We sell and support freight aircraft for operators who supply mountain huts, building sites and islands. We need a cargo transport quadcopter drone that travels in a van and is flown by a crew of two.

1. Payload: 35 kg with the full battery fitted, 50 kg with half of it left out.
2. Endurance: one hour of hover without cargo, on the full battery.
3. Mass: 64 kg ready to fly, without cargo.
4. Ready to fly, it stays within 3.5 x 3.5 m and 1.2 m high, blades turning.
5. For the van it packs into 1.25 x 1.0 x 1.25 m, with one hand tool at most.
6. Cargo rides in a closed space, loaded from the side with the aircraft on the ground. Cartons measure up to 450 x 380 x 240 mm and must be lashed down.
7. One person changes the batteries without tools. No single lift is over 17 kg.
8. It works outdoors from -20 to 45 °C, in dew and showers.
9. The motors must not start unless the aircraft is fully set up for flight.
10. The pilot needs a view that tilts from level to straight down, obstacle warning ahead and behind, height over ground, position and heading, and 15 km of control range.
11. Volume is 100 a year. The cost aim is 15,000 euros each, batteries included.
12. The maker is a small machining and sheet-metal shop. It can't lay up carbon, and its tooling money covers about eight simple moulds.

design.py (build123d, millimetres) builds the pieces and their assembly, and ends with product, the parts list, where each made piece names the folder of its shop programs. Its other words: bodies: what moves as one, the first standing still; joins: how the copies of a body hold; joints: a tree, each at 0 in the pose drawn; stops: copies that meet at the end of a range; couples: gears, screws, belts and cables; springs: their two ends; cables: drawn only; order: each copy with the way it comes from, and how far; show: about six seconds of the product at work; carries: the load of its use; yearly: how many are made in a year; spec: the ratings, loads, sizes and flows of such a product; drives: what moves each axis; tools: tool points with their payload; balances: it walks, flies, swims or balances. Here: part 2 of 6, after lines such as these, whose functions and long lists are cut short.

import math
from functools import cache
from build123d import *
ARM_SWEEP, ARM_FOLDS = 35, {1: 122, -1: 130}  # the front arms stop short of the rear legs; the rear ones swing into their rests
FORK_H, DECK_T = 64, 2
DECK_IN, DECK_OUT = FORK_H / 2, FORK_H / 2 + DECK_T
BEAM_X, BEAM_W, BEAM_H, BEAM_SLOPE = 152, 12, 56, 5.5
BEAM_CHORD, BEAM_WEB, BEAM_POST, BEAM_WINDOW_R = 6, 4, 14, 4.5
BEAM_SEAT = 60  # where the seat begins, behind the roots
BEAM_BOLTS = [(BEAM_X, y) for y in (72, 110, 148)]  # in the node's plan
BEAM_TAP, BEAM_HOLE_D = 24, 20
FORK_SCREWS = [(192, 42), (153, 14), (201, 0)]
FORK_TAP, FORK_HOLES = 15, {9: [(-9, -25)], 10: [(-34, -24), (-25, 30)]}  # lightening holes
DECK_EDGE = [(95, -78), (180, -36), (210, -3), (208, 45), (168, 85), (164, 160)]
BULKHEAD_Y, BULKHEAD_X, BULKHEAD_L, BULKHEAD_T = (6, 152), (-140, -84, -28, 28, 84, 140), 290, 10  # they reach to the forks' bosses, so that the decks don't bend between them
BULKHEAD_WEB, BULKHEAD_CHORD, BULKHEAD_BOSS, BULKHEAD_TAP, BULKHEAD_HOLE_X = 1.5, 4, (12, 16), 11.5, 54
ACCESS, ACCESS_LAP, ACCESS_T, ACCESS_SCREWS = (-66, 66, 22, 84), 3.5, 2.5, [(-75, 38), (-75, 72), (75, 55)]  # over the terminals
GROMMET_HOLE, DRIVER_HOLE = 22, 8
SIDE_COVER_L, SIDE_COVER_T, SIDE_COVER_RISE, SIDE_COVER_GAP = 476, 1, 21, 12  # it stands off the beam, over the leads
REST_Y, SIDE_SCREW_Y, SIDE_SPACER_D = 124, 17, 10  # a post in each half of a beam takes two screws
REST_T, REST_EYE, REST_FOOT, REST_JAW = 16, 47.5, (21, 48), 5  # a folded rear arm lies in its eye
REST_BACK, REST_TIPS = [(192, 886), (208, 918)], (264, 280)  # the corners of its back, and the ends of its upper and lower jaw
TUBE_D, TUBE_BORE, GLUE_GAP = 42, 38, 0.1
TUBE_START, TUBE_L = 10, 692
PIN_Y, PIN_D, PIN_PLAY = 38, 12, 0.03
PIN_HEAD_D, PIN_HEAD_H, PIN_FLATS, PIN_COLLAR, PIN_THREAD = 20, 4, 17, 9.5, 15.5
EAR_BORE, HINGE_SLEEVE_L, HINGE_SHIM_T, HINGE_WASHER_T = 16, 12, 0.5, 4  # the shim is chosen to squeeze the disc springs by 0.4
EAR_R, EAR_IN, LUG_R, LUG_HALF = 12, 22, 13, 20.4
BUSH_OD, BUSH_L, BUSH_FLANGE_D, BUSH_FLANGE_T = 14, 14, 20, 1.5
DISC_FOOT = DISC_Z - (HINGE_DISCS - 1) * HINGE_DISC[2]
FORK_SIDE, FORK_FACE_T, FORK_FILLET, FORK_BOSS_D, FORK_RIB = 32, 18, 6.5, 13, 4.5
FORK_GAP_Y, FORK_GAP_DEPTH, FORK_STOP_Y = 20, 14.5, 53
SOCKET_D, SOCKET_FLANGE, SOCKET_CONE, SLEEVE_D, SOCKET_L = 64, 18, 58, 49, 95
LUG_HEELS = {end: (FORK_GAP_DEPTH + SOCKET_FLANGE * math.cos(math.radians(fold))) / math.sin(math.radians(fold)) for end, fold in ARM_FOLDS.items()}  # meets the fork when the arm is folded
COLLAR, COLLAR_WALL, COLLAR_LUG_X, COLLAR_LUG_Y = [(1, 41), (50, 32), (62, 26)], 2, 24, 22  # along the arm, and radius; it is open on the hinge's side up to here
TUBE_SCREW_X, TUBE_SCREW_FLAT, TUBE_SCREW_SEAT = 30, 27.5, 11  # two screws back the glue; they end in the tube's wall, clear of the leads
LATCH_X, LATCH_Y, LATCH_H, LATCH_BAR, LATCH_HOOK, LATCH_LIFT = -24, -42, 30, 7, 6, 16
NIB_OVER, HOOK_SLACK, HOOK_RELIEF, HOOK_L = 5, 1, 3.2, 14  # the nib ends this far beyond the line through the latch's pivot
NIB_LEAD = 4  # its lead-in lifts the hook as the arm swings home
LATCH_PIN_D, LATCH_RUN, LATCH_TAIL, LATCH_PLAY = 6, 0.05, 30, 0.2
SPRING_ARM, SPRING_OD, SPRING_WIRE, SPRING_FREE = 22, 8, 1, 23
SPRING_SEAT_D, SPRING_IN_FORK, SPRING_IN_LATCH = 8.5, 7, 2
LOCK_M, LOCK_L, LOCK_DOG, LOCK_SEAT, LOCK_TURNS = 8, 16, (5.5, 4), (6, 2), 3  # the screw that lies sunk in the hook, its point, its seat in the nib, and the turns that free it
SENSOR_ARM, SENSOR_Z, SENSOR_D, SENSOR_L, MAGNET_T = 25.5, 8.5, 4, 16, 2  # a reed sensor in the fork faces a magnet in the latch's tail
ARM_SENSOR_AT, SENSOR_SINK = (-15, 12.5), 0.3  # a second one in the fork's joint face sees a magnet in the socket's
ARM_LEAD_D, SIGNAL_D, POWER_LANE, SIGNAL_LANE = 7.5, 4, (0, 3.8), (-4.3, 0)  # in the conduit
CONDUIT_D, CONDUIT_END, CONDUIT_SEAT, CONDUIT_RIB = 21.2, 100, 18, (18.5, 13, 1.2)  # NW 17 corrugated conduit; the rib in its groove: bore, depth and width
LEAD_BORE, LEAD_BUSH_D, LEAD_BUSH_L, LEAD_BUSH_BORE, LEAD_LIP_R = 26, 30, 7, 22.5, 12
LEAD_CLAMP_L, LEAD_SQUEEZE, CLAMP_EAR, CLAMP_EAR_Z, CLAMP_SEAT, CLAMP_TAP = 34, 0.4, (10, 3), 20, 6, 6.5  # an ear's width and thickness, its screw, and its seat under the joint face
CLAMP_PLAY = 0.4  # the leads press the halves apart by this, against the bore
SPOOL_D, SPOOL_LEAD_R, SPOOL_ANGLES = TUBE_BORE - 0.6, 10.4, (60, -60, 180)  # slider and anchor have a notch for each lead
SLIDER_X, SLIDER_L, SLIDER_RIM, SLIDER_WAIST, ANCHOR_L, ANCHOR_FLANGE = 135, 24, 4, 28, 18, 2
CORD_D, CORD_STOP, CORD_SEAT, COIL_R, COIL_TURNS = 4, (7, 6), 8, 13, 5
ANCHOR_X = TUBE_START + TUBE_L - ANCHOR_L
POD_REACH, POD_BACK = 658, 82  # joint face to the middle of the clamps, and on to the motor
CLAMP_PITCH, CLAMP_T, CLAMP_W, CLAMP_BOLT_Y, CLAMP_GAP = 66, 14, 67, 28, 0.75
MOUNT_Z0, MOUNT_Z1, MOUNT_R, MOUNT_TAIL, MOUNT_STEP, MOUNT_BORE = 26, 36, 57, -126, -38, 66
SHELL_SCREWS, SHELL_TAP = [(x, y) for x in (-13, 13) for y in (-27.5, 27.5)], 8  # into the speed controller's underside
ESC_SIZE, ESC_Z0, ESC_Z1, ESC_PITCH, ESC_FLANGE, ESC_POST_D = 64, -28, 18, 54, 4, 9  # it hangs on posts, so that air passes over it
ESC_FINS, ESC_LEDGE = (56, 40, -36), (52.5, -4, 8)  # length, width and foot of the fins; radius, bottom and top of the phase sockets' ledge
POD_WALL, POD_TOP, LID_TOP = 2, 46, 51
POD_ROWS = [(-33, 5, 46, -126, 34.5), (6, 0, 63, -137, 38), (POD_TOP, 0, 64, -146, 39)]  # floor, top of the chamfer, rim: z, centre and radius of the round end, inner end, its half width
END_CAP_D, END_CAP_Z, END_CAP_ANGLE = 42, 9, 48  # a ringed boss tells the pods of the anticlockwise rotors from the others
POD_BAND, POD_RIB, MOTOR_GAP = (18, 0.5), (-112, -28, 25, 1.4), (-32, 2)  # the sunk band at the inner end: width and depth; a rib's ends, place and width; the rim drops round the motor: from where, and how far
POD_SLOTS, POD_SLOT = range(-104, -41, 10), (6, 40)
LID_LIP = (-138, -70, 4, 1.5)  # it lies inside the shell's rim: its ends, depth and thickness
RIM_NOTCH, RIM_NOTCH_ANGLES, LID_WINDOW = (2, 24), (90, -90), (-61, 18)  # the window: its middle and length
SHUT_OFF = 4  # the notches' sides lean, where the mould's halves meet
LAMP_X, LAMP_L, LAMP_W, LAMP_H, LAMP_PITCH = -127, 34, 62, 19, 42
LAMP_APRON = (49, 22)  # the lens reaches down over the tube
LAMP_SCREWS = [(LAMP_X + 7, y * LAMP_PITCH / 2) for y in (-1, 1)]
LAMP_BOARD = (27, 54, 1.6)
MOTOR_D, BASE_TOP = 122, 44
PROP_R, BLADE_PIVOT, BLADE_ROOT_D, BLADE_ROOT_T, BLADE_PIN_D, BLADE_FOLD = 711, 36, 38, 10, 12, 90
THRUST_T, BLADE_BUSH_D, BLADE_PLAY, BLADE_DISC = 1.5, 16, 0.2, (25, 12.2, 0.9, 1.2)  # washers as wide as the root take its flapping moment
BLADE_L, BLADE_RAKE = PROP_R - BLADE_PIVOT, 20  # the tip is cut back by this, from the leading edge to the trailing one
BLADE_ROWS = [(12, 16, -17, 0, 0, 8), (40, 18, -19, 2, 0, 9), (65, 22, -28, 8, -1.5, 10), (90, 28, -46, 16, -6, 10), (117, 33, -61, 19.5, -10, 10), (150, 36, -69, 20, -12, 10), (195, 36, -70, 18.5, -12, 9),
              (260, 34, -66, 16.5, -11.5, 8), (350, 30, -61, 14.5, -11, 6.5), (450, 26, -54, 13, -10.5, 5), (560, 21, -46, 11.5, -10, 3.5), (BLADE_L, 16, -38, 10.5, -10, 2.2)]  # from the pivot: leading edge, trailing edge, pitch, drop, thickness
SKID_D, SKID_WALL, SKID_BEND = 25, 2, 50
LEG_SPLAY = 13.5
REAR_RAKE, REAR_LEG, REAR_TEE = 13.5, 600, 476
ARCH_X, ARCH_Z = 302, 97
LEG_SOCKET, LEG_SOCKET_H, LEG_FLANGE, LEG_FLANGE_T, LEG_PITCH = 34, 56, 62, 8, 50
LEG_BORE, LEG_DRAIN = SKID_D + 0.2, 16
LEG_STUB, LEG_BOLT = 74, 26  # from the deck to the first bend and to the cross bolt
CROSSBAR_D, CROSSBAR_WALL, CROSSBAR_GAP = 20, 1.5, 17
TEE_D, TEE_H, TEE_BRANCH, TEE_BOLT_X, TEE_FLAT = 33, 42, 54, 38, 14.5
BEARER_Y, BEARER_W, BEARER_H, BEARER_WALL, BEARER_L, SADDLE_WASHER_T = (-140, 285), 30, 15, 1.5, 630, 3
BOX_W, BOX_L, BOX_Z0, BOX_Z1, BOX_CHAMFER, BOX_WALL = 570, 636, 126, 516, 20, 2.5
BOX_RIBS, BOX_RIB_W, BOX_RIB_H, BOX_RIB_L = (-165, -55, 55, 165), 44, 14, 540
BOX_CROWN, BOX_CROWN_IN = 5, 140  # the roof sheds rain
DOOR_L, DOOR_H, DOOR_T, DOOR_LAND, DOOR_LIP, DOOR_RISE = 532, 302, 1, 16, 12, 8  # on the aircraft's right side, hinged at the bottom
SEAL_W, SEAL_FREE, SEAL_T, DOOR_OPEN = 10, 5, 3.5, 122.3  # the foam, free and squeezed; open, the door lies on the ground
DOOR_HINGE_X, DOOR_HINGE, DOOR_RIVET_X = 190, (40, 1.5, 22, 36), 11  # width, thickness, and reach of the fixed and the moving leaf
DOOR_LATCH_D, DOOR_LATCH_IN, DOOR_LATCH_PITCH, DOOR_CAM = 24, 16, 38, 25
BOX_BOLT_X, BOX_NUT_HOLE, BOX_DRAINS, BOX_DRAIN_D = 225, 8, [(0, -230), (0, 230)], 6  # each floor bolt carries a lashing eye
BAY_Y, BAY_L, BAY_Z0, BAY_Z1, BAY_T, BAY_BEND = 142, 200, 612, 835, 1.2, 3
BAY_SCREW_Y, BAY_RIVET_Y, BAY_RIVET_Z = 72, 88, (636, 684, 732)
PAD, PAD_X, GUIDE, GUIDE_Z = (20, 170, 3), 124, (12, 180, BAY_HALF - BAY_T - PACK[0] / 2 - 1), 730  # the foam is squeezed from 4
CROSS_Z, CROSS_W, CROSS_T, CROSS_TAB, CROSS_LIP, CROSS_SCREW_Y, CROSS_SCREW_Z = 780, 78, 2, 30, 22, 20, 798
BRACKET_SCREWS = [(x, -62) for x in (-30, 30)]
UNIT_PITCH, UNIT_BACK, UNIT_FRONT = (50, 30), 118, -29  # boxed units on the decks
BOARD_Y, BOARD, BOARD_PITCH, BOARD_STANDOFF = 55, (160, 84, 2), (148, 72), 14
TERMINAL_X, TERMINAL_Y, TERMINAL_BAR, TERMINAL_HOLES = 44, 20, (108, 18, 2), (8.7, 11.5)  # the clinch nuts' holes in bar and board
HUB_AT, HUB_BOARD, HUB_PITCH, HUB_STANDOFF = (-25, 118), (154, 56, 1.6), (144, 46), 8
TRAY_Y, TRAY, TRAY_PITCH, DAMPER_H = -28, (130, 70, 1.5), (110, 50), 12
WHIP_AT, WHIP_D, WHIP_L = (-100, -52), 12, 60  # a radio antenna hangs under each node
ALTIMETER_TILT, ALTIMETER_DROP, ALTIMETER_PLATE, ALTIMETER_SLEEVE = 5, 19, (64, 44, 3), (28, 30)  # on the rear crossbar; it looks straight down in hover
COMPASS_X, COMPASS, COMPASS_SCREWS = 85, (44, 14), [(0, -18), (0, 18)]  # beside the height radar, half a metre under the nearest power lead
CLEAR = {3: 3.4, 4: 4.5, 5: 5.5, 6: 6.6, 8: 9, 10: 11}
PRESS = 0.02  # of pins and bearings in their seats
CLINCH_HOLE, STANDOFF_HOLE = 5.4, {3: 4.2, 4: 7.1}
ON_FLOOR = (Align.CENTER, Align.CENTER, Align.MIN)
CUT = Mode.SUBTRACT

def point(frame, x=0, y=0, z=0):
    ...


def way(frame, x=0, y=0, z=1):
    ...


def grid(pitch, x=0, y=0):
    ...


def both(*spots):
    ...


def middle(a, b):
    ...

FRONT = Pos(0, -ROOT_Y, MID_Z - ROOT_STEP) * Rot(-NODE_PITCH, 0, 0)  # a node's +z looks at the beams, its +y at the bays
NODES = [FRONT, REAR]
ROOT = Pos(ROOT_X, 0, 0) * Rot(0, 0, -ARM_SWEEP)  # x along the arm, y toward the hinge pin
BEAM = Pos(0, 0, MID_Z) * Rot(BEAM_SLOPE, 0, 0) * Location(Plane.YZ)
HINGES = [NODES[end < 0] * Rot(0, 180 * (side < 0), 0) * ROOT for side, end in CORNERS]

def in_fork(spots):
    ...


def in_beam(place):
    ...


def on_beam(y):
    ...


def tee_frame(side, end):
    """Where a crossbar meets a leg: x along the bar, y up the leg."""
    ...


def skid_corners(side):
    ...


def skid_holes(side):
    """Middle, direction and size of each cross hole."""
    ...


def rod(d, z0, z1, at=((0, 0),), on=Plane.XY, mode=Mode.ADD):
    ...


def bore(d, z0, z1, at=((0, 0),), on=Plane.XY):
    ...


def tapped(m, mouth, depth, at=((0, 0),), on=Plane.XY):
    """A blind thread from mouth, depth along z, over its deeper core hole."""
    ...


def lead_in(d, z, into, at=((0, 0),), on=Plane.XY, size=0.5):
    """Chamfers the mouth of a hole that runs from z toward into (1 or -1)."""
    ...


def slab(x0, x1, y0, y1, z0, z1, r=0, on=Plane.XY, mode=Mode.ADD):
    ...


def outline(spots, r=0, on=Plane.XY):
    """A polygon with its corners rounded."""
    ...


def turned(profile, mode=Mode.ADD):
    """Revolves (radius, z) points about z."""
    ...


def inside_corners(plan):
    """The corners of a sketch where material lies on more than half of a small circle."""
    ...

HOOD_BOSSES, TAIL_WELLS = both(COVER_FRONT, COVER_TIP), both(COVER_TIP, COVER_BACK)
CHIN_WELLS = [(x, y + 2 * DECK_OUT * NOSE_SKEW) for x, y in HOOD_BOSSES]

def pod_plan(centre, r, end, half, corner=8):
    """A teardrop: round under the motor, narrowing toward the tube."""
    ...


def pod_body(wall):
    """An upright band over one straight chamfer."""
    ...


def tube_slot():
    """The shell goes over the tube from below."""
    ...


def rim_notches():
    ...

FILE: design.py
@cache
def make_pod_shell():
    floor = POD_ROWS[0][0]
    with BuildPart() as shell:
        add(pod_body(0))
        add(pod_body(POD_WALL), mode=CUT)
        with Locations(*[(x, y, floor + POD_WALL) for x, y in SHELL_SCREWS]):
            Cone(3.6, 3.4, ESC_Z0 - floor - POD_WALL, align=ON_FLOOR)
        add([tube_slot(), rim_notches()], mode=CUT)
        l, w, _ = ESC_FINS
        slab(-l / 2 - 1, l / 2 + 1, -w / 2 - 1, w / 2 + 1, floor - 1, floor + 4, 2, mode=CUT)  # the controller's fins stand out into the downwash
        w, l = POD_SLOT
        for x in POD_SLOTS:  # air in, and drains
            slab(x - w / 2, x + w / 2, -l / 2, l / 2, floor - 1, floor + 4, 2.5, mode=CUT)
        bore(CLEAR[3], floor, ESC_Z0, SHELL_SCREWS)
    return shell.part


@cache
def make_pod_end_cap():
    face, axis = POD_ROWS[-1][2] + 1, Plane(Rot(0, 0, END_CAP_ANGLE) * Pos(0, 0, END_CAP_Z) * Location(Plane.YZ))
    with BuildPart() as cap:
        rod(END_CAP_D, 40, face, on=axis)
        chamfer(cap.faces().sort_by(Axis(axis.origin, axis.z_dir))[-1].edges(), 0.6)
        bore(END_CAP_D - 8, face - 0.8, face, on=axis)
        rod(END_CAP_D - 14, face - 1, face + 0.6, on=axis)  # concentric rings
        bore(END_CAP_D / 2, face - 0.6, face + 1, on=axis)
        rod(END_CAP_D / 2 - 4, face - 1, face + 1, on=axis)
        add(Pos(axis.z_dir * GLUE_GAP / 2) * pod_body(0), mode=CUT)
    return cap.part


@cache
def make_pod_lid():
    _, centre, r, end, half = POD_ROWS[-1]
    lamp_end, crest = LAMP_X + LAMP_L / 2 + 0.3, LID_TOP + LAMP_H - 1
    with BuildPart() as lid:
        extrude(Pos(0, 0, POD_TOP) * pod_plan(centre, r, end, half), LID_TOP - POD_TOP)
        extrude(outline([(lamp_end, -LAMP_W / 2), (-40, -42), (-40, 42), (lamp_end, LAMP_W / 2)], 4, Plane.XY.offset(LID_TOP)), crest - LID_TOP, taper=5)
        extrude(Pos(0, 0, POD_TOP) * pod_plan(centre, r - 4, end + 4, half - 4, 4), LID_TOP - POD_TOP - POD_WALL, mode=CUT)
        extrude(outline([(lamp_end + 2, 2 - LAMP_W / 2), (-30, -41.5), (-30, 41.5), (lamp_end + 2, LAMP_W / 2 - 2)], 3, Plane.XY.offset(LID_TOP - POD_WALL)), crest - LID_TOP, taper=5, mode=CUT)
        bore(MOTOR_D + 3, POD_TOP, crest)
        slab(MOTOR_GAP[0], 70, -70, 70, POD_TOP, LID_TOP, mode=CUT)
        slab(LID_WINDOW[0] - LID_WINDOW[1] / 2, LID_WINDOW[0] + LID_WINDOW[1] / 2, LID_TOP + 2, crest - 4, -50, 50, 1.5, Plane.XZ, CUT)
        slab(end, LAMP_X - LAMP_L / 2 + POD_WALL + 0.3, -LAMP_APRON[0] / 2 - 0.3, LAMP_APRON[0] / 2 + 0.3, POD_TOP, LID_TOP, mode=CUT)
        x0, x1, deep, t = LID_LIP
        inset = lambda by: pod_plan(centre, r - by, end + by, half - by, 8 - by)
        lip = (inset(POD_WALL + 0.4) - inset(POD_WALL + 0.4 + t)) & outline([(x0, -r), (x1, -r), (x1, r), (x0, r)])
        extrude(Pos(0, 0, POD_TOP - deep) * lip, deep + 1)
        rod(9, MOUNT_Z1, LID_TOP, LAMP_SCREWS)
        bore(CLEAR[3], MOUNT_Z1, LID_TOP, LAMP_SCREWS)
        slab(LAMP_X + 3, LAMP_X + 11, -6, 6, POD_TOP, LID_TOP, 3, mode=CUT)  # lamp lead
    return lid.part


LENS_SCREWS, LENS_SEAT = [(x - LAMP_X, y) for x, y in LAMP_SCREWS], LAMP_BOARD[2] + 2.4


@cache
def lens_body(wall):
    with BuildPart() as body:
        with BuildSketch():
            RectangleRounded(LAMP_L - 2 * wall, LAMP_W - 2 * wall, 6 - wall)
        extrude(amount=LAMP_H - wall, taper=1.5)
        fillet(body.edges().group_by(Axis.Z)[-1], 3 - wall)
        if not wall:
            with BuildSketch():
                with Locations(((POD_WALL - LAMP_L) / 2, 0)):
                    Rectangle(POD_WALL, LAMP_APRON[0])
            extrude(amount=-LAMP_APRON[1], taper=1.05)
    return body.part


def lens_wells():
    return [Solid.make_cone(3, 3.3, LAMP_H - LENS_SEAT, Plane((x, y, LENS_SEAT))) for x, y in LENS_SCREWS]


@cache
def make_lamp_lens():
    with BuildPart() as lens:
        add(lens_body(0))
        add(lens_body(POD_WALL), mode=CUT)
        with Locations(*[(x, y, LAMP_BOARD[2]) for x, y in LENS_SCREWS]):
            Cone(4.4, 4.7, LAMP_H - LAMP_BOARD[2] - 1, align=ON_FLOOR)  # they hold the board down
        add(lens_wells(), mode=CUT)
        bore(CLEAR[3], 0, LAMP_H, LENS_SCREWS)
    return lens.part


def evenly(rows, count):
    """Rows at even steps of their first size, on smooth curves through the given ones."""
    slopes = [[(q - p) / (b[0] - a[0]) for p, q in zip(a, b)] for a, b in zip([rows[0], *rows], [*rows[1:], rows[-1]])]
    for step in range(count + 1):
        x = rows[0][0] + (rows[-1][0] - rows[0][0]) * step / count
        k = max(k for k, row in enumerate(rows[:-1]) if row[0] <= x)
        run = rows[k + 1][0] - rows[k][0]
        t = (x - rows[k][0]) / run
        yield [a + (b - a) * t * t * (3 - 2 * t) + run * t * (1 - t) * (p * (1 - t) - q * t) for a, b, p, q in zip(rows[k], rows[k + 1], slopes[k], slopes[k + 1])]


@cache
def make_blade(spin):
    """Bought carbon blade; spin 1 turns anticlockwise."""
    sections = []
    for x, nose, tail, pitch, drop, thick in evenly(BLADE_ROWS, 26):
        slope, camber = math.tan(math.radians(pitch)), 0.25 * thick * min(pitch / 7, 1)
        sides = [[(x, spin * (y := nose + (tail - nose) * f), drop + y * slope + camber * 4 * f * (1 - f) + up * thick * t)
                  for f, t in ((0, 0), (0.04, 0.24), (0.15, 0.44), (0.33, 0.5), (0.6, 0.39), (0.85, 0.2), (1, 0))] for up in (1, -1)]
        sections.append(Wire([Edge.make_spline(side, parameters=list(range(7))) for side in sides]))
    with BuildPart() as blade:
        add(Solid.make_loft(sections))
        _, nose, tail, *_ = BLADE_ROWS[-1]
        rake = [(BLADE_L + 2, nose + 1), (BLADE_L + 2, 2 * tail - nose), (BLADE_L - 2 * BLADE_RAKE, 2 * tail - nose - 4), (BLADE_L - 1, nose + 1)]
        extrude(outline([(x, spin * y) for x, y in rake]), 40, both=True, mode=CUT)
        with BuildSketch(Plane.XY.offset(-BLADE_ROOT_T / 2)):
            with Locations((12, 0)):
                SlotCenterToCenter(24, BLADE_ROOT_D)
        extrude(amount=BLADE_ROOT_T)
        bore(BLADE_BUSH_D + 0.04, -10, 10)
    return blade.part


# ---------------------------------------------------------------- Landing gear and box
@cache
def make_skid(side):
    corners = skid_corners(side)
    with BuildPart() as skid:
        with BuildLine() as path:
            start = corners[0]
            for before, corner, after in zip(corners, corners[1:], corners[2:]):
                come, go = (corner - before).normalized(), (after - corner).normalized()
                reach = SKID_BEND * math.tan(math.radians(come.get_angle(go)) / 2)
                Line(start, corner - come * reach)
                start = corner + go * reach
                TangentArc(corner - come * reach, start, tangent=come)
            Line(start, corners[-1])
        with BuildSketch(Plane(corners[0], z_dir=corners[1] - corners[0])):
            Circle(SKID_D / 2)
            Circle(SKID_D / 2 - SKID_WALL, mode=CUT)
        sweep(path=path.wire())
        for at, along, d in skid_holes(side):
            bore(d, -SKID_D * 0.6, SKID_D * 0.6, on=Plane(at, z_dir=along))
    return skid.part


def crossbar_half(end):
    return point(tee_frame(1, end)).X - CROSSBAR_GAP


def crossbar_holes(end):
    return both((crossbar_half(end) + CROSSBAR_GAP - TEE_BOLT_X, 0)) + [(0, 0)] * (end < 0)  # the middle one clocks the height radar


@cache
def make_crossbar(end):
    with BuildPart() as bar:
        rod(CROSSBAR_D, -crossbar_half(end), crossbar_half(end), on=Plane.YZ)
        bore(CROSSBAR_D - 2 * CROSSBAR_WALL, -crossbar_half(end), crossbar_half(end), on=Plane.YZ)
        bore(CLEAR[4], -CROSSBAR_D, CROSSBAR_D, crossbar_holes(end))
    return bar.part


@cache
def make_tee_half(face):
    """Half of the tee that joins a crossbar to a leg; face 1 lies on +z."""
    along_leg = Plane(Rot(0, 0, -LEG_SPLAY) * Rot(-90, 0, 0))
    with BuildPart() as tee:
        rod(TEE_D, -TEE_H / 2, TEE_H / 2, on=along_leg)
        with Locations(Plane.YZ):
            Cone(TEE_D / 2 - 0.5, CROSSBAR_D / 2 + 3, TEE_BRANCH, align=ON_FLOOR)
        rod(12, -TEE_FLAT, TEE_FLAT, [(TEE_BOLT_X, 0)])
        bore(SKID_D + 0.1, -TEE_H, TEE_H, on=along_leg)
        bore(CROSSBAR_D + 0.1, 0, TEE_BRANCH, on=Plane.YZ)
        bore(10, face * TEE_FLAT, face * TEE_D, [(0, 0), (TEE_BOLT_X, 0)])
        bore(CLEAR[4], -TEE_D, TEE_D, [(0, 0), (TEE_BOLT_X, 0)])
        slab(-TEE_H, 2 * TEE_H, -TEE_H, TEE_H, face * 0.3, -face * TEE_D, mode=CUT)
    return tee.part


ALTIMETER_BOLT = Rot(REAR_RAKE - ALTIMETER_TILT - 90, 0, 0)


@cache
def make_altimeter_mount():
    """It is slid onto the rear crossbar, where the height radar sees past the box and the compass is far from the power leads."""
    (w, l, t), (d, length) = ALTIMETER_PLATE, ALTIMETER_SLEEVE
    with BuildPart() as mount:
        slab(-w / 2, COMPASS_X + COMPASS[0] / 2, -l / 2, l / 2, -ALTIMETER_DROP, t - ALTIMETER_DROP, 5)
        for x, half in ((0, length / 2), (COMPASS_X, length / 5)):
            slab(x - half, x + half, -8, 8, -ALTIMETER_DROP, -CROSSBAR_D / 2)
            rod(d, x - half, x + half, on=Plane.YZ)
        rod(11, -TEE_FLAT, TEE_FLAT, on=Plane(ALTIMETER_BOLT))
        bore(CROSSBAR_D + 0.3, -length, COMPASS_X + length, on=Plane.YZ)
        bore(CLEAR[4], -d, d, on=Plane(ALTIMETER_BOLT))
        bore(CLEAR[3], -ALTIMETER_DROP, t - ALTIMETER_DROP, grid(UNIT_PITCH) + [(COMPASS_X + x, y) for x, y in COMPASS_SCREWS])
    return mount.part


@cache
def box_body(wall):
    """The moulded skin, or with wall the room in it; the floor lies at z = 0."""
    w, l, h, c = BOX_W / 2 - wall, BOX_L / 2 - wall, BOX_Z1 - BOX_Z0, BOX_CHAMFER - wall * (2 - math.sqrt(2))
    plan = lambda x, y, z: outline([(x, y - c), (x - c, y), (c - x, y), (-x, y - c), (-x, c - y), (c - x, -y), (x - c, -y), (x, c - y)], 12 - wall, Plane.XY.offset(z))
    with BuildPart() as box:
        loft([plan(w - c, l - c, wall), plan(w, l, wall + c), plan(w, l, h - wall - c), plan(w - c, l - c, h - wall), plan(w - BOX_CROWN_IN, l - BOX_CROWN_IN, h + BOX_CROWN - wall)], ruled=True)
        for x in BOX_RIBS:  # beads that stiffen the floor
            with BuildSketch(mode=Mode.PRIVATE) as mouth:
                with Locations((x, 0)):
                    SlotOverall(BOX_RIB_L + 2.6 * wall, BOX_RIB_W + 2.6 * wall, rotation=90)
            extrude(mouth.sketch, BOX_RIB_H + wall, taper=40, mode=CUT)
    return box.part


DOORWAY = Plane((-BOX_W / 2, 0, (BOX_Z1 - BOX_Z0) / 2 + DOOR_RISE), (0, -1, 0), (-1, 0, 0))
DOOR_FACE = SEAL_T + DOOR_T
DOOR_KNUCKLE = DOOR_FACE + DOOR_HINGE[1]
DOOR_HINGES, DOOR_LATCHES = both((DOOR_HINGE_X, -DOOR_H / 2 - DOOR_KNUCKLE / 2 - 0.5)), both((DOOR_HINGE_X, DOOR_H / 2 - DOOR_LAND - DOOR_LATCH_IN))
LEAF_HOLES = both((DOOR_RIVET_X, 7 - DOOR_HINGE[2])), both((DOOR_RIVET_X, DOOR_HINGE[3] - 7))
BOX_RIVETS, LEAF_RIVETS = [[(x + i, y + j) for x, y in DOOR_HINGES for i, j in leaf] for leaf in LEAF_HOLES]
LATCH_RIVETS = [(x + i, y) for x, y in DOOR_LATCHES for i, _ in both((DOOR_LATCH_PITCH / 2, 0))]
BOX_BOLTS, DOOR_RIVET_HOLE = both(*[(BOX_BOLT_X, y) for y in BEARER_Y]), 4.2


@cache
def make_cargo_box():
    with BuildPart() as box:
        add(box_body(0))
        add(box_body(BOX_WALL), mode=CUT)
        slab(DOOR_LAND - DOOR_L / 2, DOOR_L / 2 - DOOR_LAND, DOOR_LAND - DOOR_H / 2, DOOR_H / 2 - DOOR_LAND, -5, 1, 12, DOORWAY, CUT)
        bore(DOOR_RIVET_HOLE, -5, 1, BOX_RIVETS, DOORWAY)
        bore(BOX_NUT_HOLE, -1, 5, BOX_BOLTS)
        bore(BOX_DRAIN_D, -1, 5, BOX_DRAINS)
    return box.part


@cache
def make_box_door():
    """Lips at the top and both sides keep it flat on its seal, and are its grip."""
    relief = 2 * DOOR_T + 2
    with BuildPart() as door:
        channel(DOOR_H / 2, DOOR_LIP, DOOR_T, DOOR_T, Plane.YZ, DOOR_L - 2 * relief)
        slab(-DOOR_L, DOOR_L, -DOOR_H, 0, 0, DOOR_LIP, mode=CUT)
        slab(relief - DOOR_L / 2, DOOR_L / 2 - relief, -DOOR_H / 2, 0, 0, DOOR_T)
        channel(DOOR_L / 2, DOOR_LIP, DOOR_T, DOOR_T, Plane.XZ, DOOR_H - 2 * relief)
        bore(DOOR_LATCH_D + 0.4, 0, DOOR_T, DOOR_LATCHES)
        bore(DOOR_RIVET_HOLE, 0, DOOR_T, LEAF_RIVETS + LATCH_RIVETS)
    return door.part


# ---------------------------------------------------------------- Frame
FORK_PLAN_BOLTS, FORK_PLAN_SCREWS = in_fork(BEAM_BOLTS), in_fork(FORK_SCREWS)
SPRING_X, SENSOR_AT = LATCH_X - SPRING_ARM, (LATCH_X - SENSOR_ARM, SENSOR_Z)
CLAMP_SCREWS, EAR_SEAT = [(0, CLAMP_EAR_Z), (0, -CLAMP_EAR_Z)], (CLAMP_EAR[0] / 2 + 0.3, CLAMP_EAR_Z + CLAMP_EAR[0] / 2 + 0.3)


def run_out(r):
    """Squares an eye off against its joint face, where a cutter can't follow the round."""
    return [(0, 0), (0, -r), (r * math.tan(math.pi / 8), -r), (r * math.sqrt(0.5), -r * math.sqrt(0.5))]


@cache
def make_hinge_fork():
    first, _, last = FORK_PLAN_BOLTS
    wall_y, rib = FORK_PLAN_SCREWS[0][1], FORK_RIB / 2
    with BuildPart() as fork:
        with BuildSketch(Plane.XY.offset(-DECK_IN)) as plan:
            Polygon((0, -FORK_SIDE), (0, PIN_Y + EAR_R), (-FORK_GAP_DEPTH, FORK_STOP_Y), (-FORK_GAP_DEPTH - 5, FORK_STOP_Y), (FORK_PLAN_SCREWS[0][0], wall_y + rib), (first[0], wall_y + rib),
                    (first[0], wall_y - rib), (-FORK_FACE_T, wall_y - rib), (-FORK_FACE_T, 16 - FORK_SIDE), (FORK_PLAN_SCREWS[1][0], 16 - FORK_SIDE), (FORK_PLAN_SCREWS[1][0], -FORK_SIDE), align=None)
            with Locations((0, PIN_Y)):
                Circle(EAR_R)
                Polygon(*run_out(EAR_R), align=None)
            with Locations((FORK_PLAN_SCREWS[1][0], 8 - FORK_SIDE)):
                Circle(8)
            SlotCenterPoint(middle((LATCH_X, -FORK_SIDE), (LATCH_X, LATCH_Y)), (LATCH_X, LATCH_Y), 2 * LATCH_BAR)
            SlotCenterPoint(middle(first, last), last, FORK_RIB)
            with Locations(*FORK_PLAN_BOLTS, FORK_PLAN_SCREWS[0]):
                Circle(FORK_BOSS_D / 2)
            fillet([v for v in inside_corners(plan) if abs(v.X) > 0.1], FORK_FILLET)
        extrude(amount=FORK_H)
        slab(FORK_GAP_Y, 70, -EAR_IN, EAR_IN, -FORK_GAP_DEPTH, 20, 4.5, Plane.YZ, CUT)  # room for the socket's lug
        slab(-70, 5, -60, -FORK_SIDE, -LATCH_H / 2 - LATCH_PLAY, LATCH_H / 2 + LATCH_PLAY, mode=CUT)
        bore(LEAD_BORE, -FORK_FACE_T - FORK_FILLET, 0, on=Plane.YZ)
        bore(LEAD_BUSH_D, -LEAD_BUSH_L, 0, on=Plane.YZ)
        lead_in(LEAD_BUSH_D, 0, -1, on=Plane.YZ)
        slab(-EAR_SEAT[0], EAR_SEAT[0], -EAR_SEAT[1], EAR_SEAT[1], -CLAMP_SEAT, 0, 4.5, Plane.YZ, CUT)
        tapped(3, -CLAMP_SEAT, -CLAMP_TAP, CLAMP_SCREWS, Plane.YZ)
        bore(SENSOR_D + 0.2, -FORK_FACE_T - FORK_FILLET, 0, [ARM_SENSOR_AT], Plane.YZ)
        bore(SENSOR_D + 0.2, FORK_SIDE - SENSOR_L, FORK_SIDE, [SENSOR_AT], Plane.XZ)
        for d, spots in FORK_HOLES.items():
            bore(d, -DECK_IN, DECK_IN, spots)
        bore(SPRING_SEAT_D, FORK_SIDE - SPRING_IN_FORK, FORK_SIDE, [(SPRING_X, 0)], Plane.XZ)
        bore(EAR_BORE, -DECK_IN, DECK_IN, [(0, PIN_Y)])
        bore(LATCH_PIN_D - PRESS, -DECK_IN, DECK_IN, [(LATCH_X, LATCH_Y)])
        bore(CLEAR[6], -DECK_IN, DECK_IN, FORK_PLAN_BOLTS)
        for up in (1, -1):
            tapped(6, up * DECK_IN, -up * FORK_TAP, FORK_PLAN_SCREWS)
            lead_in(EAR_BORE, up * DECK_IN, -up, [(0, PIN_Y)])
            lead_in(LATCH_PIN_D - PRESS, up * DECK_IN, -up, [(LATCH_X, LATCH_Y)], size=0.3)
    return fork.part


SOCKET_SEAT = TUBE_D / 2 + GLUE_GAP

SOCKET_PROFILE = [(SOCKET_FLANGE, 0), (SOCKET_FLANGE, SOCKET_D / 2), (SOCKET_CONE, SLEEVE_D / 2), (SOCKET_L - 1, SLEEVE_D / 2), (SOCKET_L, SLEEVE_D / 2 - 1), (SOCKET_L, 0)]


@cache
def make_arm_socket(end):
    r, seat, heel = SOCKET_D / 2, SOCKET_SEAT, LUG_HEELS[end]
    with BuildPart() as socket:
        with BuildSketch(Plane.YZ) as flange:
            Circle(r)
            with Locations((PIN_Y, 0)):
                Rectangle(2 * LUG_R, 2 * LUG_HALF)
            with Locations((PIN_Y - LUG_R, 0)):
                Rectangle(10, 2 * LUG_HALF)
            with Locations((LATCH_Y - NIB_OVER + 10, 0)):
                Rectangle(20, LATCH_H)  # the nib that the latch hooks
            fillet(inside_corners(flange), 4.5)
        extrude(amount=SOCKET_FLANGE)
        chamfer(socket.edges().group_by(Axis.Y)[0].sort_by(Axis.X)[0], NIB_LEAD)
        with BuildSketch(Plane.XY.offset(-LUG_HALF)):
            with Locations((0, PIN_Y)):
                Circle(LUG_R)
                Polygon(*[(-x, y) for x, y in run_out(LUG_R)[::-1]], align=None)
        extrude(amount=2 * LUG_HALF)
        with BuildSketch(Plane.XY.offset(-r)):
            touch = math.atan2(heel, SOCKET_FLANGE) + math.acos(LUG_R / math.hypot(heel, SOCKET_FLANGE))
            with Locations((0, PIN_Y)):
                Polygon((LUG_R * math.cos(touch), LUG_R * math.sin(touch)), (SOCKET_FLANGE, heel), (SOCKET_FLANGE, LUG_R + 1), (0, LUG_R + 1), (0, 0), align=None)
                Circle(LUG_R, mode=CUT)
        extrude(amount=SOCKET_D, mode=CUT)
        revolve(outline(SOCKET_PROFILE), Axis.X)
        bore(2 * seat, TUBE_START, SOCKET_L, on=Plane.YZ)
        lead_in(2 * seat, SOCKET_L, -1, on=Plane.YZ)
        bore(LEAD_BORE, 0, TUBE_START, on=Plane.YZ)
        bore(LEAD_BUSH_D, 0, LEAD_BUSH_L, on=Plane.YZ)
        lead_in(LEAD_BUSH_D, 0, 1, on=Plane.YZ)
        bore(SENSOR_D + 0.1, 0, SENSOR_SINK + MAGNET_T, [ARM_SENSOR_AT], Plane.YZ)
        bore(LOCK_SEAT[0], SOCKET_FLANGE - LOCK_SEAT[1], SOCKET_FLANGE, [(LATCH_Y, 0)], Plane.YZ)
        bore(BUSH_OD - PRESS, -LUG_HALF, LUG_HALF, [(0, PIN_Y)])
        bore(5, -r, r, [(TUBE_SCREW_X, 0)])
        for up in (1, -1):
            bore(TUBE_SCREW_SEAT, up * TUBE_SCREW_FLAT, up * r, [(TUBE_SCREW_X, 0)])
            lead_in(BUSH_OD - PRESS, up * LUG_HALF, -up, [(0, PIN_Y)])
    return socket.part


COLLAR_NECK = SLEEVE_D / 2 + GLUE_GAP


@cache
def collar_body(wall):
    """The collar's skin, or the room in it; z runs along the arm."""
    (x0, r0), (x1, r1), (x2, r2) = COLLAR
    inside = [(r0 - wall, x0), (r1 - wall, x1 - wall / 4), (COLLAR_NECK + 0.1, SOCKET_CONE + 1), (COLLAR_NECK, x2)]
    with BuildPart() as body:
        turned([(0, x0), *(inside if wall else [(r, x) for x, r in COLLAR]), (0, x2)])
    return body.part


@cache
def collar_notches():
    """For the hook on one side, and for the lug and the fork's ears on the other; their sides lean, where the mould's halves meet."""
    lean, half, hook = math.tan(math.radians(SHUT_OFF)), LATCH_H / 2 + 0.6, SOCKET_FLANGE + HOOK_SLACK + HOOK_L + 1
    with BuildPart() as notches:
        extrude(outline([(-half, hook), (half, hook), (half + (hook + 30) * lean, -30), (-half - (hook + 30) * lean, -30)], 2, Plane.XZ), 70)
        extrude(outline([(COLLAR_LUG_Y, COLLAR_LUG_X), (80, COLLAR_LUG_X), (80, -30), (COLLAR_LUG_Y - (COLLAR_LUG_X + 30) * lean, -30)], 6, Plane.YZ), 70, both=True)
    return notches.part


@cache
def make_arm_collar():
    """Bonded on the socket's sleeve, it fairs the joint and hides the tube's screws."""
    with BuildPart() as collar:
        add(collar_body(0))
        add([collar_body(COLLAR_WALL), collar_notches()], mode=CUT)
    return collar.part


def bell_mouth(d, way):
    """Flares a bore along x toward the joint face; way is the side of that face that the piece lies on."""
    lip = LEAD_BUSH_L - 1
    with BuildSketch(mode=Mode.PRIVATE) as flare:
        with BuildLine():
            arc = CenterArc((way * lip, d / 2 + LEAD_LIP_R), LEAD_LIP_R, -90, -way * math.degrees(math.asin(lip / LEAD_LIP_R)))
            Polyline(arc @ 1, (0, 0), (way * lip, 0), arc @ 0)
        make_face()
    revolve(flare.sketch, Axis.X, mode=CUT)


@cache
def make_lead_bush():
    """The conduit slides through it, and bends over its lip."""
    with BuildPart() as bush:
        rod(LEAD_BUSH_D - 2 * GLUE_GAP, 0.3, LEAD_BUSH_L, on=Plane.YZ)
        bore(LEAD_BUSH_BORE, 0, LEAD_BUSH_L, on=Plane.YZ)
        bell_mouth(LEAD_BUSH_BORE, 1)
        lead_in(LEAD_BUSH_BORE, LEAD_BUSH_L, -1, on=Plane.YZ, size=0.9)
    return bush.part


@cache
def make_lead_clamp():
    """One of two like halves. They are laid round conduit and leads once the lugs are through the open bore, and pushed in from the joint face: the bore shuts them, and a screw holds each."""
    (ear_w, ear_t), (rib_d, rib_x, rib_w), ear_x = CLAMP_EAR, CONDUIT_RIB, -CLAMP_SEAT
    with BuildPart() as half:
        rod(LEAD_BORE - CLAMP_PLAY, -LEAD_CLAMP_L, -LEAD_BUSH_L, on=Plane.YZ)
        chamfer(half.edges().group_by(Axis.X)[0], 1.5)
        rod(LEAD_BUSH_D - 2 * CLAMP_PLAY, -LEAD_BUSH_L, -0.3, on=Plane.YZ)
        slab(-LEAD_CLAMP_L, 0, -LEAD_BUSH_D, 0, -LEAD_BUSH_D, LEAD_BUSH_D, mode=CUT)
        slab(-ear_w / 2, ear_w / 2, LEAD_BUSH_D / 2, CLAMP_EAR_Z + ear_w / 2, ear_x, ear_x + ear_t, 4.5, Plane.YZ)
        slab(0, ear_w / 2, LEAD_BORE / 2, CLAMP_EAR_Z, ear_x, ear_x + ear_t, on=Plane.YZ)
        bore(CLEAR[3], ear_x, 0, CLAMP_SCREWS[:1], Plane.YZ)
        bore(CONDUIT_D, rib_w / 2 - rib_x, 0, on=Plane.YZ)
        bore(rib_d, -CONDUIT_SEAT, 0, on=Plane.YZ)
        bore(CONDUIT_D, -CONDUIT_SEAT, -rib_x - rib_w / 2, on=Plane.YZ)
        bell_mouth(CONDUIT_D, -1)
        with BuildSketch(Plane.YZ.offset(-LEAD_CLAMP_L)):  # it grips the leads, so that no pull reaches their terminals
            SlotCenterToCenter(2 * POWER_LANE[1], ARM_LEAD_D - LEAD_SQUEEZE - CLAMP_PLAY, rotation=90)
            SlotCenterToCenter(-2 * SIGNAL_LANE[0], SIGNAL_D - LEAD_SQUEEZE / 2)
        extrude(amount=LEAD_CLAMP_L, mode=CUT)
    return half.part


def spool_ways(x0, x1):
    """A notch for each lead, and the hole for the cord."""
    for angle, d in zip(SPOOL_ANGLES, (ARM_LEAD_D, ARM_LEAD_D, SIGNAL_D)):
        slab(SPOOL_LEAD_R + ARM_LEAD_D / 2 - d, TUBE_D, -d / 2 - 0.1, d / 2 + 0.1, x0, x1, d / 2, Plane(Rot(angle, 0, 0) * Location(Plane.YZ)), CUT)
    bore(CORD_D + 0.6, x0, x1, on=Plane.YZ)


@cache
def make_lead_slider():
    """A tie round its waist presses the leads into their notches; the cord pulls it down the tube."""
    with BuildPart() as slider:
        rod(SPOOL_D, 0, SLIDER_L, on=Plane.YZ)
        chamfer(slider.edges().filter_by(GeomType.CIRCLE), 1)
        bore(TUBE_D, SLIDER_RIM, SLIDER_L - SLIDER_RIM, on=Plane.YZ)
        rod(SLIDER_WAIST, 0, SLIDER_L, on=Plane.YZ)
        spool_ways(0, SLIDER_L)
        bore(CORD_STOP[0] + 0.6, 0, CORD_SEAT, on=Plane.YZ)
    return slider.part


@cache
def make_cord_anchor():
    """It holds the cord's far end, and keeps the leads off the tube's cut edge; a screw through the outer clamp reaches into it."""
    end = ANCHOR_L + ANCHOR_FLANGE
    with BuildPart() as anchor:
        rod(SPOOL_D, 0, ANCHOR_L, on=Plane.YZ)
        chamfer(anchor.edges().group_by(Axis.X)[0], 1)
        rod(TUBE_D, ANCHOR_L, end, on=Plane.YZ)
        spool_ways(0, end)
        bore(CORD_STOP[0] + 0.6, end - CORD_SEAT, end, on=Plane.YZ)
        bore(4.4, -TUBE_D, 5 - TUBE_BORE / 2, [(POD_REACH + CLAMP_PITCH / 2 - ANCHOR_X, 0)])
    return anchor.part


COLLAR_R, SHANK_R, PIN_SHANK = (EAR_BORE - PIN_PLAY) / 2, (PIN_D - PIN_PLAY) / 2, DECK_IN - DISC_FOOT
PIN_BODY = [(PIN_HEAD_D / 2, 0), (COLLAR_R, 0), (COLLAR_R, 0.5 - PIN_COLLAR), (COLLAR_R - 0.5, -PIN_COLLAR), (SHANK_R, -PIN_COLLAR), (SHANK_R, 0.3 - PIN_SHANK), (SHANK_R - 0.3, -PIN_SHANK)]
PIN_END = [(3.15, -PIN_SHANK), (3.15, -PIN_SHANK - 2.5), (4, -PIN_SHANK - 2.5), (4, 0.8 - PIN_SHANK - PIN_THREAD), (3.2, -PIN_SHANK - PIN_THREAD)]  # relief and M8 thread


@cache
def make_hinge_pin():
    """Its nut, at 20 N m, clamps a hardened washer on the pin's shoulder, so that the arm's drag of 6 N m can't undo it. On that washer stand two disc springs, which press
    the arm's lug against the upper ear through a sleeve in the lower one: about 18 N m of friction keep a folded arm in place at 0.5 g."""
    with BuildPart() as pin:
        turned([(0, PIN_HEAD_H), (PIN_HEAD_D / 2 - 0.5, PIN_HEAD_H), (PIN_HEAD_D / 2, PIN_HEAD_H - 0.5), *PIN_BODY, *PIN_END, (0, PIN_END[-1][1])])
        for side in (1, -1):
            slab(-PIN_HEAD_D, PIN_HEAD_D, side * PIN_FLATS / 2, side * PIN_HEAD_D, 1, PIN_HEAD_H, mode=CUT)
    return pin.part


HOOK_FACE = SOCKET_FLANGE - LATCH_X + HOOK_SLACK
LATCH_HEEL = (-LATCH_Y - FORK_SIDE - LATCH_TAIL * math.sin(math.radians(LATCH_LIFT))) / math.cos(math.radians(LATCH_LIFT))


@cache
def make_latch():
    """A sprung hook. Its screw, in line with the pivot, draws the joint faces tight, and with its point in the nib's seat the hook can't lift."""
    face, wall, bar, heel, nose = HOOK_FACE, -LATCH_Y - FORK_SIDE, -NIB_OVER - 0.3, LATCH_HEEL, HOOK_FACE + HOOK_L
    with BuildPart() as latch:
        with BuildSketch(Plane.XY.offset(-LATCH_H / 2)) as plan:
            Polygon((-LATCH_TAIL, heel), (-LATCH_TAIL, -LATCH_BAR + 1), (0, -LATCH_BAR), (face - 12, -LATCH_BAR - 6), (nose - 3, -LATCH_BAR - 6), (nose, -LATCH_BAR - 3), (nose, LATCH_HOOK - 1),
                    (nose - 2, LATCH_HOOK), (face, LATCH_HOOK), (face, bar), (-LATCH_X - 3, bar), (-LATCH_X - 4, wall - 0.3), (-LATCH_X - 8, wall - 0.3), (-LATCH_X - 13, heel), align=None)
            Circle(LATCH_BAR - 0.2)
            fillet([v for v in inside_corners(plan) if abs(v.X - face) > 0.1 and v.Y > bar - 1], 3.1)
            with Locations((face, bar + HOOK_RELIEF)):
                Circle(HOOK_RELIEF, mode=CUT)  # relief for the nib's corner; it lies in the hook, and leaves the bar whole
        extrude(amount=LATCH_H)
        bore(LATCH_PIN_D + LATCH_RUN, -LATCH_H, LATCH_H)
        bore(SPRING_SEAT_D, -wall, SPRING_IN_LATCH, [(-SPRING_ARM, 0)], Plane.XZ)
        bore(SENSOR_D + 0.1, -heel, MAGNET_T - heel, [(-SENSOR_ARM, SENSOR_Z)], Plane.XZ)
        bore(LOCK_M, face, nose, on=Plane.YZ)
    return latch.part


BAY_SCREWS = [on_beam(end * BAY_Y + y) for end in (-1, 1) for y in (-BAY_SCREW_Y, BAY_SCREW_Y)]
CROSS_SCREWS = [Vector(0, y, CROSS_SCREW_Z) for y in (-CROSS_SCREW_Y, CROSS_SCREW_Y)]
SIDE_SCREWS = grid((2 * REST_Y, 2 * SIDE_SCREW_Y))
BEAM_THREADS = [BEAM.inverse() * node * Pos(0, y, DECK_OUT) for node in NODES for _, y in BEAM_BOLTS]
BEAM_HOLES = [in_beam(point(node, 0, middle(*pair)[1], DECK_OUT + 17 + 3 * k)) for node in NODES for k, pair in enumerate(zip(BEAM_BOLTS, BEAM_BOLTS[1:]))]


@cache
def make_side_beam():
    half, inner = BEAM_H / 2, BEAM_H / 2 - BEAM_CHORD
    toe, heel = [in_beam(point(FRONT, 0, y, DECK_OUT)) for y in (BEAM_SEAT, DECK_EDGE[-1][1])]
    heel_x = toe[0] + (heel[0] - toe[0]) * (-half - toe[1]) / (heel[1] - toe[1])
    end = [(toe[0] + 30, half), (toe[0], half - 6), toe, (heel_x, -half)]
    posts = [in_beam(p)[0] for p in BAY_SCREWS[2:]]
    with BuildPart() as beam:
        extrude(outline(end + [(-x, -y) for x, y in end], on=Plane.XY.offset(-BEAM_W / 2)), BEAM_W)
        x0, x1 = REST_Y + BEAM_POST / 2, posts[1] - BEAM_POST / 2
        xm, shift = (x0 + x1) / 2, BEAM_WEB * 0.7
        windows = [[(x0, inner), (x0, -inner + shift), (xm - 1.1 * shift, inner)], [(x0 + shift, -inner), (x1 - shift, -inner), (xm, inner - shift)], [(x1, inner), (x1, -inner + shift), (xm + 1.1 * shift, inner)]]
        for x0, x1 in ((CROSS_SCREW_Y + 9, posts[0] - BEAM_POST / 2), (posts[0] + BEAM_POST / 2, REST_Y - BEAM_POST / 2), (posts[1] + BEAM_POST / 2, -heel_x - 1)):  # every bay has its diagonal: the beams carry the twist between the nodes as shear
            run = BEAM_WEB * math.hypot(x1 - x0, 2 * inner) / (4 * inner)
            rise = run * 2 * inner / (x1 - x0)
            windows += [[(x0, inner - rise), (x0, -inner), (x1 - run, -inner)], [(x0 + run, inner), (x1, inner), (x1, rise - inner)]]
        for turn in (1, -1):
            for window in windows:
                extrude(outline([(turn * x, turn * y) for x, y in window], BEAM_WINDOW_R), BEAM_W, both=True, mode=CUT)
        bore(BEAM_HOLE_D, -BEAM_W, BEAM_W, BEAM_HOLES)
        bore(BEAM_HOLE_D, -BEAM_W, BEAM_W)
        bore(5, -BEAM_W, BEAM_W, [in_beam(p) for p in BAY_SCREWS + CROSS_SCREWS] + SIDE_SCREWS)
        for mouth in BEAM_THREADS:
            tapped(6, 0, BEAM_TAP, on=Plane(mouth))
    return beam.part


SIDE_COVER_TOP, SIDE_COVER_FLANGE = BEAM_H / 2 + SIDE_COVER_RISE, SIDE_COVER_T + SIDE_COVER_GAP + BEAM_W - 1.5


@cache
def make_side_cover():
    """Its inside lies on z = 0; its flange reaches over the beam and the leads, to the bays' walls."""
    t, half = SIDE_COVER_T, SIDE_COVER_L / 2
    with BuildPart() as cover:
        for less, mode in ((0, Mode.ADD), (t, CUT)):
            slab(-100, SIDE_COVER_TOP - less, -100, t - less, -half, half, 2 * t - less, Plane.YZ, mode)
        slab(-half, half, -BEAM_H / 2 - 2, 100, t - SIDE_COVER_FLANGE, t, 6, mode=Mode.INTERSECT)
        bore(CLEAR[5], 0, t, SIDE_SCREWS)
    return cover.part


REST_AT = Pos(BEAM_X + BEAM_W / 2 + SIDE_COVER_GAP + SIDE_COVER_T, 0, 0) * BEAM * Pos(REST_Y, 0, 0)


@cache
def make_arm_rest():
    """Its foot lies on z = 0, and y is up. The arm's hinge holds the tube in the eye; the lower jaw carries it."""
    folded = Pos(0, PIN_Y, 0) * Rot(0, 0, ARM_FOLDS[-1]) * Pos(0, -PIN_Y, 0)
    tube = REST_AT.inverse() * HINGES[2] * folded
    eye = point(tube) - way(tube, 1, 0, 0) * (point(tube).X / way(tube, 1, 0, 0).X)
    (foot, tall), r, base = REST_FOOT, REST_EYE / 2, point(REST_AT)
    (upper, lower), z = [x - base.X for x in REST_TIPS], eye.Y
    with BuildPart() as rest:
        with BuildSketch(Plane.ZY.offset(-REST_T / 2)) as plan:
            Polygon((0, -tall / 2), (foot, -tall / 2), (foot, tall / 2 + 8), (lower, z - r - 10), (lower, z - r - 2), (lower - 10, z - r), (eye.Z, z - r), (eye.Z, z + r), (upper, z + r), (upper - 6, z + r + REST_JAW),
                    (eye.Z - r - 4, z + r + REST_JAW), *[(x - base.X, h - base.Z) for x, h in REST_BACK[::-1]], (0, tall / 2 + 8), align=None)
            fillet([v for v in plan.vertices() if foot / 2 < v.X < eye.Z - 1 and v.Y > tall / 2], 14)
            with Locations((eye.Z, z)):
                Circle(r, mode=CUT)
        extrude(amount=REST_T)
        bore(CLEAR[5], 0, foot, [(0, -SIDE_SCREW_Y), (0, SIDE_SCREW_Y)])
    return rest.part


BULKHEAD_SCREWS = [(x, y) for y in BULKHEAD_Y for x in BULKHEAD_X]
BULKHEAD_HOLES = both((BULKHEAD_HOLE_X, 0))


@cache
def make_bulkhead():
    """Two of these close a node's decks and forks into a box, which carries the twist of unequal thrust: 630 N m with two rotors at full power and two idle."""
    (boss_w, boss_h), inner = BULKHEAD_BOSS, DECK_IN - BULKHEAD_CHORD
    with BuildPart() as web:
        slab(-BULKHEAD_L / 2, BULKHEAD_L / 2, -DECK_IN, DECK_IN, 0, BULKHEAD_T)
        with BuildSketch(Plane.XY.offset(BULKHEAD_WEB)) as pocket:
            Rectangle(2 * BULKHEAD_X[-1] - boss_w, 2 * inner)
            with Locations(*[(x, y) for x in BULKHEAD_X[1:-1] for y in (-DECK_IN, DECK_IN)]):
                Rectangle(boss_w, 2 * boss_h, mode=CUT)
            fillet(pocket.vertices(), 5.5)
        extrude(amount=BULKHEAD_T, mode=CUT)
        bore(GROMMET_HOLE, 0, BULKHEAD_WEB, BULKHEAD_HOLES)
        for side in (1, -1):
            tapped(6, side * DECK_IN, -side * BULKHEAD_TAP, [(x, BULKHEAD_T / 2) for x in BULKHEAD_X], Plane.XZ)
    return web.part


def deck_blank():
    extrude(outline([*DECK_EDGE, *[(-x, y) for x, y in DECK_EDGE[::-1]]], 8), DECK_T)
    bore(CLEAR[6], 0, DECK_T, both(*BEAM_BOLTS, *FORK_SCREWS) + BULKHEAD_SCREWS)
    bore(GROMMET_HOLE, 0, DECK_T, LEAD_HOLES)
    bore(CLINCH_HOLE, 0, DECK_T, BRACKET_SCREWS)
    bore(CLEAR[4], 0, DECK_T, [WHIP_AT])
    bore(8, 0, DECK_T, both(tuple(point(ROOT, LATCH_X, LATCH_Y))[:2]))  # the latch pin goes in here


UNIT_SCREWS = grid(UNIT_PITCH, 0, UNIT_BACK), grid(UNIT_PITCH, 0, UNIT_FRONT)
BOARD_POSTS, HUB_POSTS, DAMPERS = grid(BOARD_PITCH, 0, BOARD_Y), grid(HUB_PITCH, *HUB_AT), grid(TRAY_PITCH, 0, TRAY_Y)
LEAD_HOLES = both((84, -22))  # signal leads pass from deck to deck
TERMINALS = [(x, y) for y in (TERMINAL_Y, -TERMINAL_Y) for x in (-TERMINAL_X, 0, TERMINAL_X)]  # on the board: plus, then minus


@cache
def make_inner_deck():
    with BuildPart() as deck:
        deck_blank()
        slab(*ACCESS, 0, DECK_T, 14, mode=CUT)
        bore(DRIVER_HOLE, 0, DECK_T, BOARD_POSTS + UNIT_SCREWS[0])
        bore(CLINCH_HOLE, 0, DECK_T, ACCESS_SCREWS)
        bore(CLEAR[6], 0, DECK_T, HOOD_BOSSES)
        bore(STANDOFF_HOLE[3], 0, DECK_T, HUB_POSTS)
        bore(CLEAR[3], 0, DECK_T, DAMPERS)
    return deck.part


@cache
def make_outer_deck():
    with BuildPart() as deck:
        deck_blank()
        bore(CLINCH_HOLE, 0, DECK_T, TAIL_WELLS)
        bore(CLEAR[6], 0, DECK_T, CHIN_WELLS)
        bore(STANDOFF_HOLE[4], 0, DECK_T, BOARD_POSTS)
        bore(CLEAR[3], 0, DECK_T, UNIT_SCREWS[0] + UNIT_SCREWS[1])
    return deck.part


@cache
def make_access_cover():
    """Keeps fingers off the terminals; the trunk pair and the signal bus lie in its slots."""
    _, _, y0, y1 = ACCESS
    half = ACCESS_SCREWS[-1][0] + 7
    with BuildPart() as cover:
        slab(-half, half, y0 - ACCESS_LAP, y1 + ACCESS_LAP, 0, ACCESS_T, 6)
        for y in (BOARD_Y - TERMINAL_Y, BOARD_Y + TERMINAL_Y):
            slab(ANGLE_LUG_X - 5.2, 2 * half, y - 5.2, y + 5.2, 0, ACCESS_T, 5, mode=CUT)
        slab(-2 * half, BOARD_PLUGS["bus in"][0] + 2.7, BOARD_Y - 2.7, BOARD_Y + 2.7, 0, ACCESS_T, 2.6, mode=CUT)
        bore(CLEAR[4], 0, ACCESS_T, ACCESS_SCREWS)
    return cover.part


@cache
def make_leg_socket():
    half, screws = LEG_SOCKET / 2, both((LEG_PITCH / 2, 0))
    with BuildPart() as socket:
        extrude(outline([(x * s, y * s) for s in (1, -1) for x, y in ((LEG_FLANGE / 2, -8), (LEG_FLANGE / 2, 8), (half, half), (-half, half))], 6), LEG_FLANGE_T)
        slab(-half, half, -half, half, LEG_FLANGE_T, LEG_SOCKET_H, 10)
        bore(LEG_BORE, LEG_FLANGE_T, LEG_SOCKET_H)
        lead_in(LEG_BORE, LEG_SOCKET_H, -1, size=1)
        bore(LEG_DRAIN, 0, LEG_FLANGE_T)
        bore(CLEAR[6], 0, LEG_FLANGE_T, screws)
        bore(CLEAR[5], -half, half, [(0, LEG_BOLT)], Plane.XZ)
    return socket.part


BEARER_HOLES = [(5, ARCH_X, BEARER_H), (6, BOX_BOLT_X, 0)]  # the wide holes lie near the skids, where the bearer is bent least
SKID_SADDLE_H = BOX_Z0 - BEARER_H - ARCH_Z


@cache
def make_bearer():
    with BuildPart() as bearer:
        slab(-BEARER_W / 2, BEARER_W / 2, 0, BEARER_H, -BEARER_L / 2, BEARER_L / 2, 0, Plane.YZ)
        slab(BEARER_WALL - BEARER_W / 2, BEARER_W / 2 - BEARER_WALL, BEARER_WALL, BEARER_H - BEARER_WALL, -BEARER_L / 2, BEARER_L / 2, 0, Plane.YZ, CUT)
        for m, x, open_side in BEARER_HOLES:  # each head passes one wall and bears on the other
            bore(CLEAR[m], 0, BEARER_H, both((x, 0)))
            bore(2 * m + 1, BEARER_H / 2, open_side, both((x, 0)))
    return bearer.part


@cache
def make_bearer_saddle():
    """The skid runs along z; the bearer lies on +y."""
    with BuildPart() as saddle:
        slab(-BEARER_W / 2, BEARER_W / 2, 4, SKID_SADDLE_H, -BEARER_W / 2, BEARER_W / 2, 1)
        bore(SKID_D, -BEARER_W, BEARER_W)
        bore(CLEAR[5], -SKID_D, 0, on=Plane.XZ)
    return saddle.part


# ---------------------------------------------------------------- Battery bays and bus
def channel(half, leg, t, r, on, length):
    """A bent U: its back's outside on y = 0, its legs toward +y, extruded both ways."""
    with BuildSketch(on, mode=Mode.PRIVATE) as section:
        with Locations((0, leg)):
            RectangleRounded(2 * half, 2 * leg, r + t)
            RectangleRounded(2 * (half - t), 2 * (leg - t), r, mode=CUT)
        with Locations((0, 2 * leg)):
            Rectangle(4 * half, 2 * leg, mode=CUT)
    extrude(section.sketch, length / 2, both=True)


@cache
def make_bay_guide():
    """Leaves a pack 1 mm of play a side, and leads it past the heads of the screws."""
    w, l, t = GUIDE
    with BuildPart() as guide:
        extrude(outline([(-l / 2, 0), (l / 2, 0), (l / 2, 1), (l / 2 - 15, t), (-l / 2, t)], on=Plane.XZ), w / 2, both=True)
    return guide.part


CRADLE_SCREWS = [(p.Y - math.copysign(BAY_Y, p.Y), p.Z) for p in BAY_SCREWS]  # one pair for the front bay, one for the rear
CRADLE_RIVETS = [(s * BAY_RIVET_Y, z) for s in (1, -1) for z in BAY_RIVET_Z]
CRADLE_WINDOWS, CRADLE_WINDOW = (-74, 0, 74), (62, 140)
RIVET_HOLE = 3.2
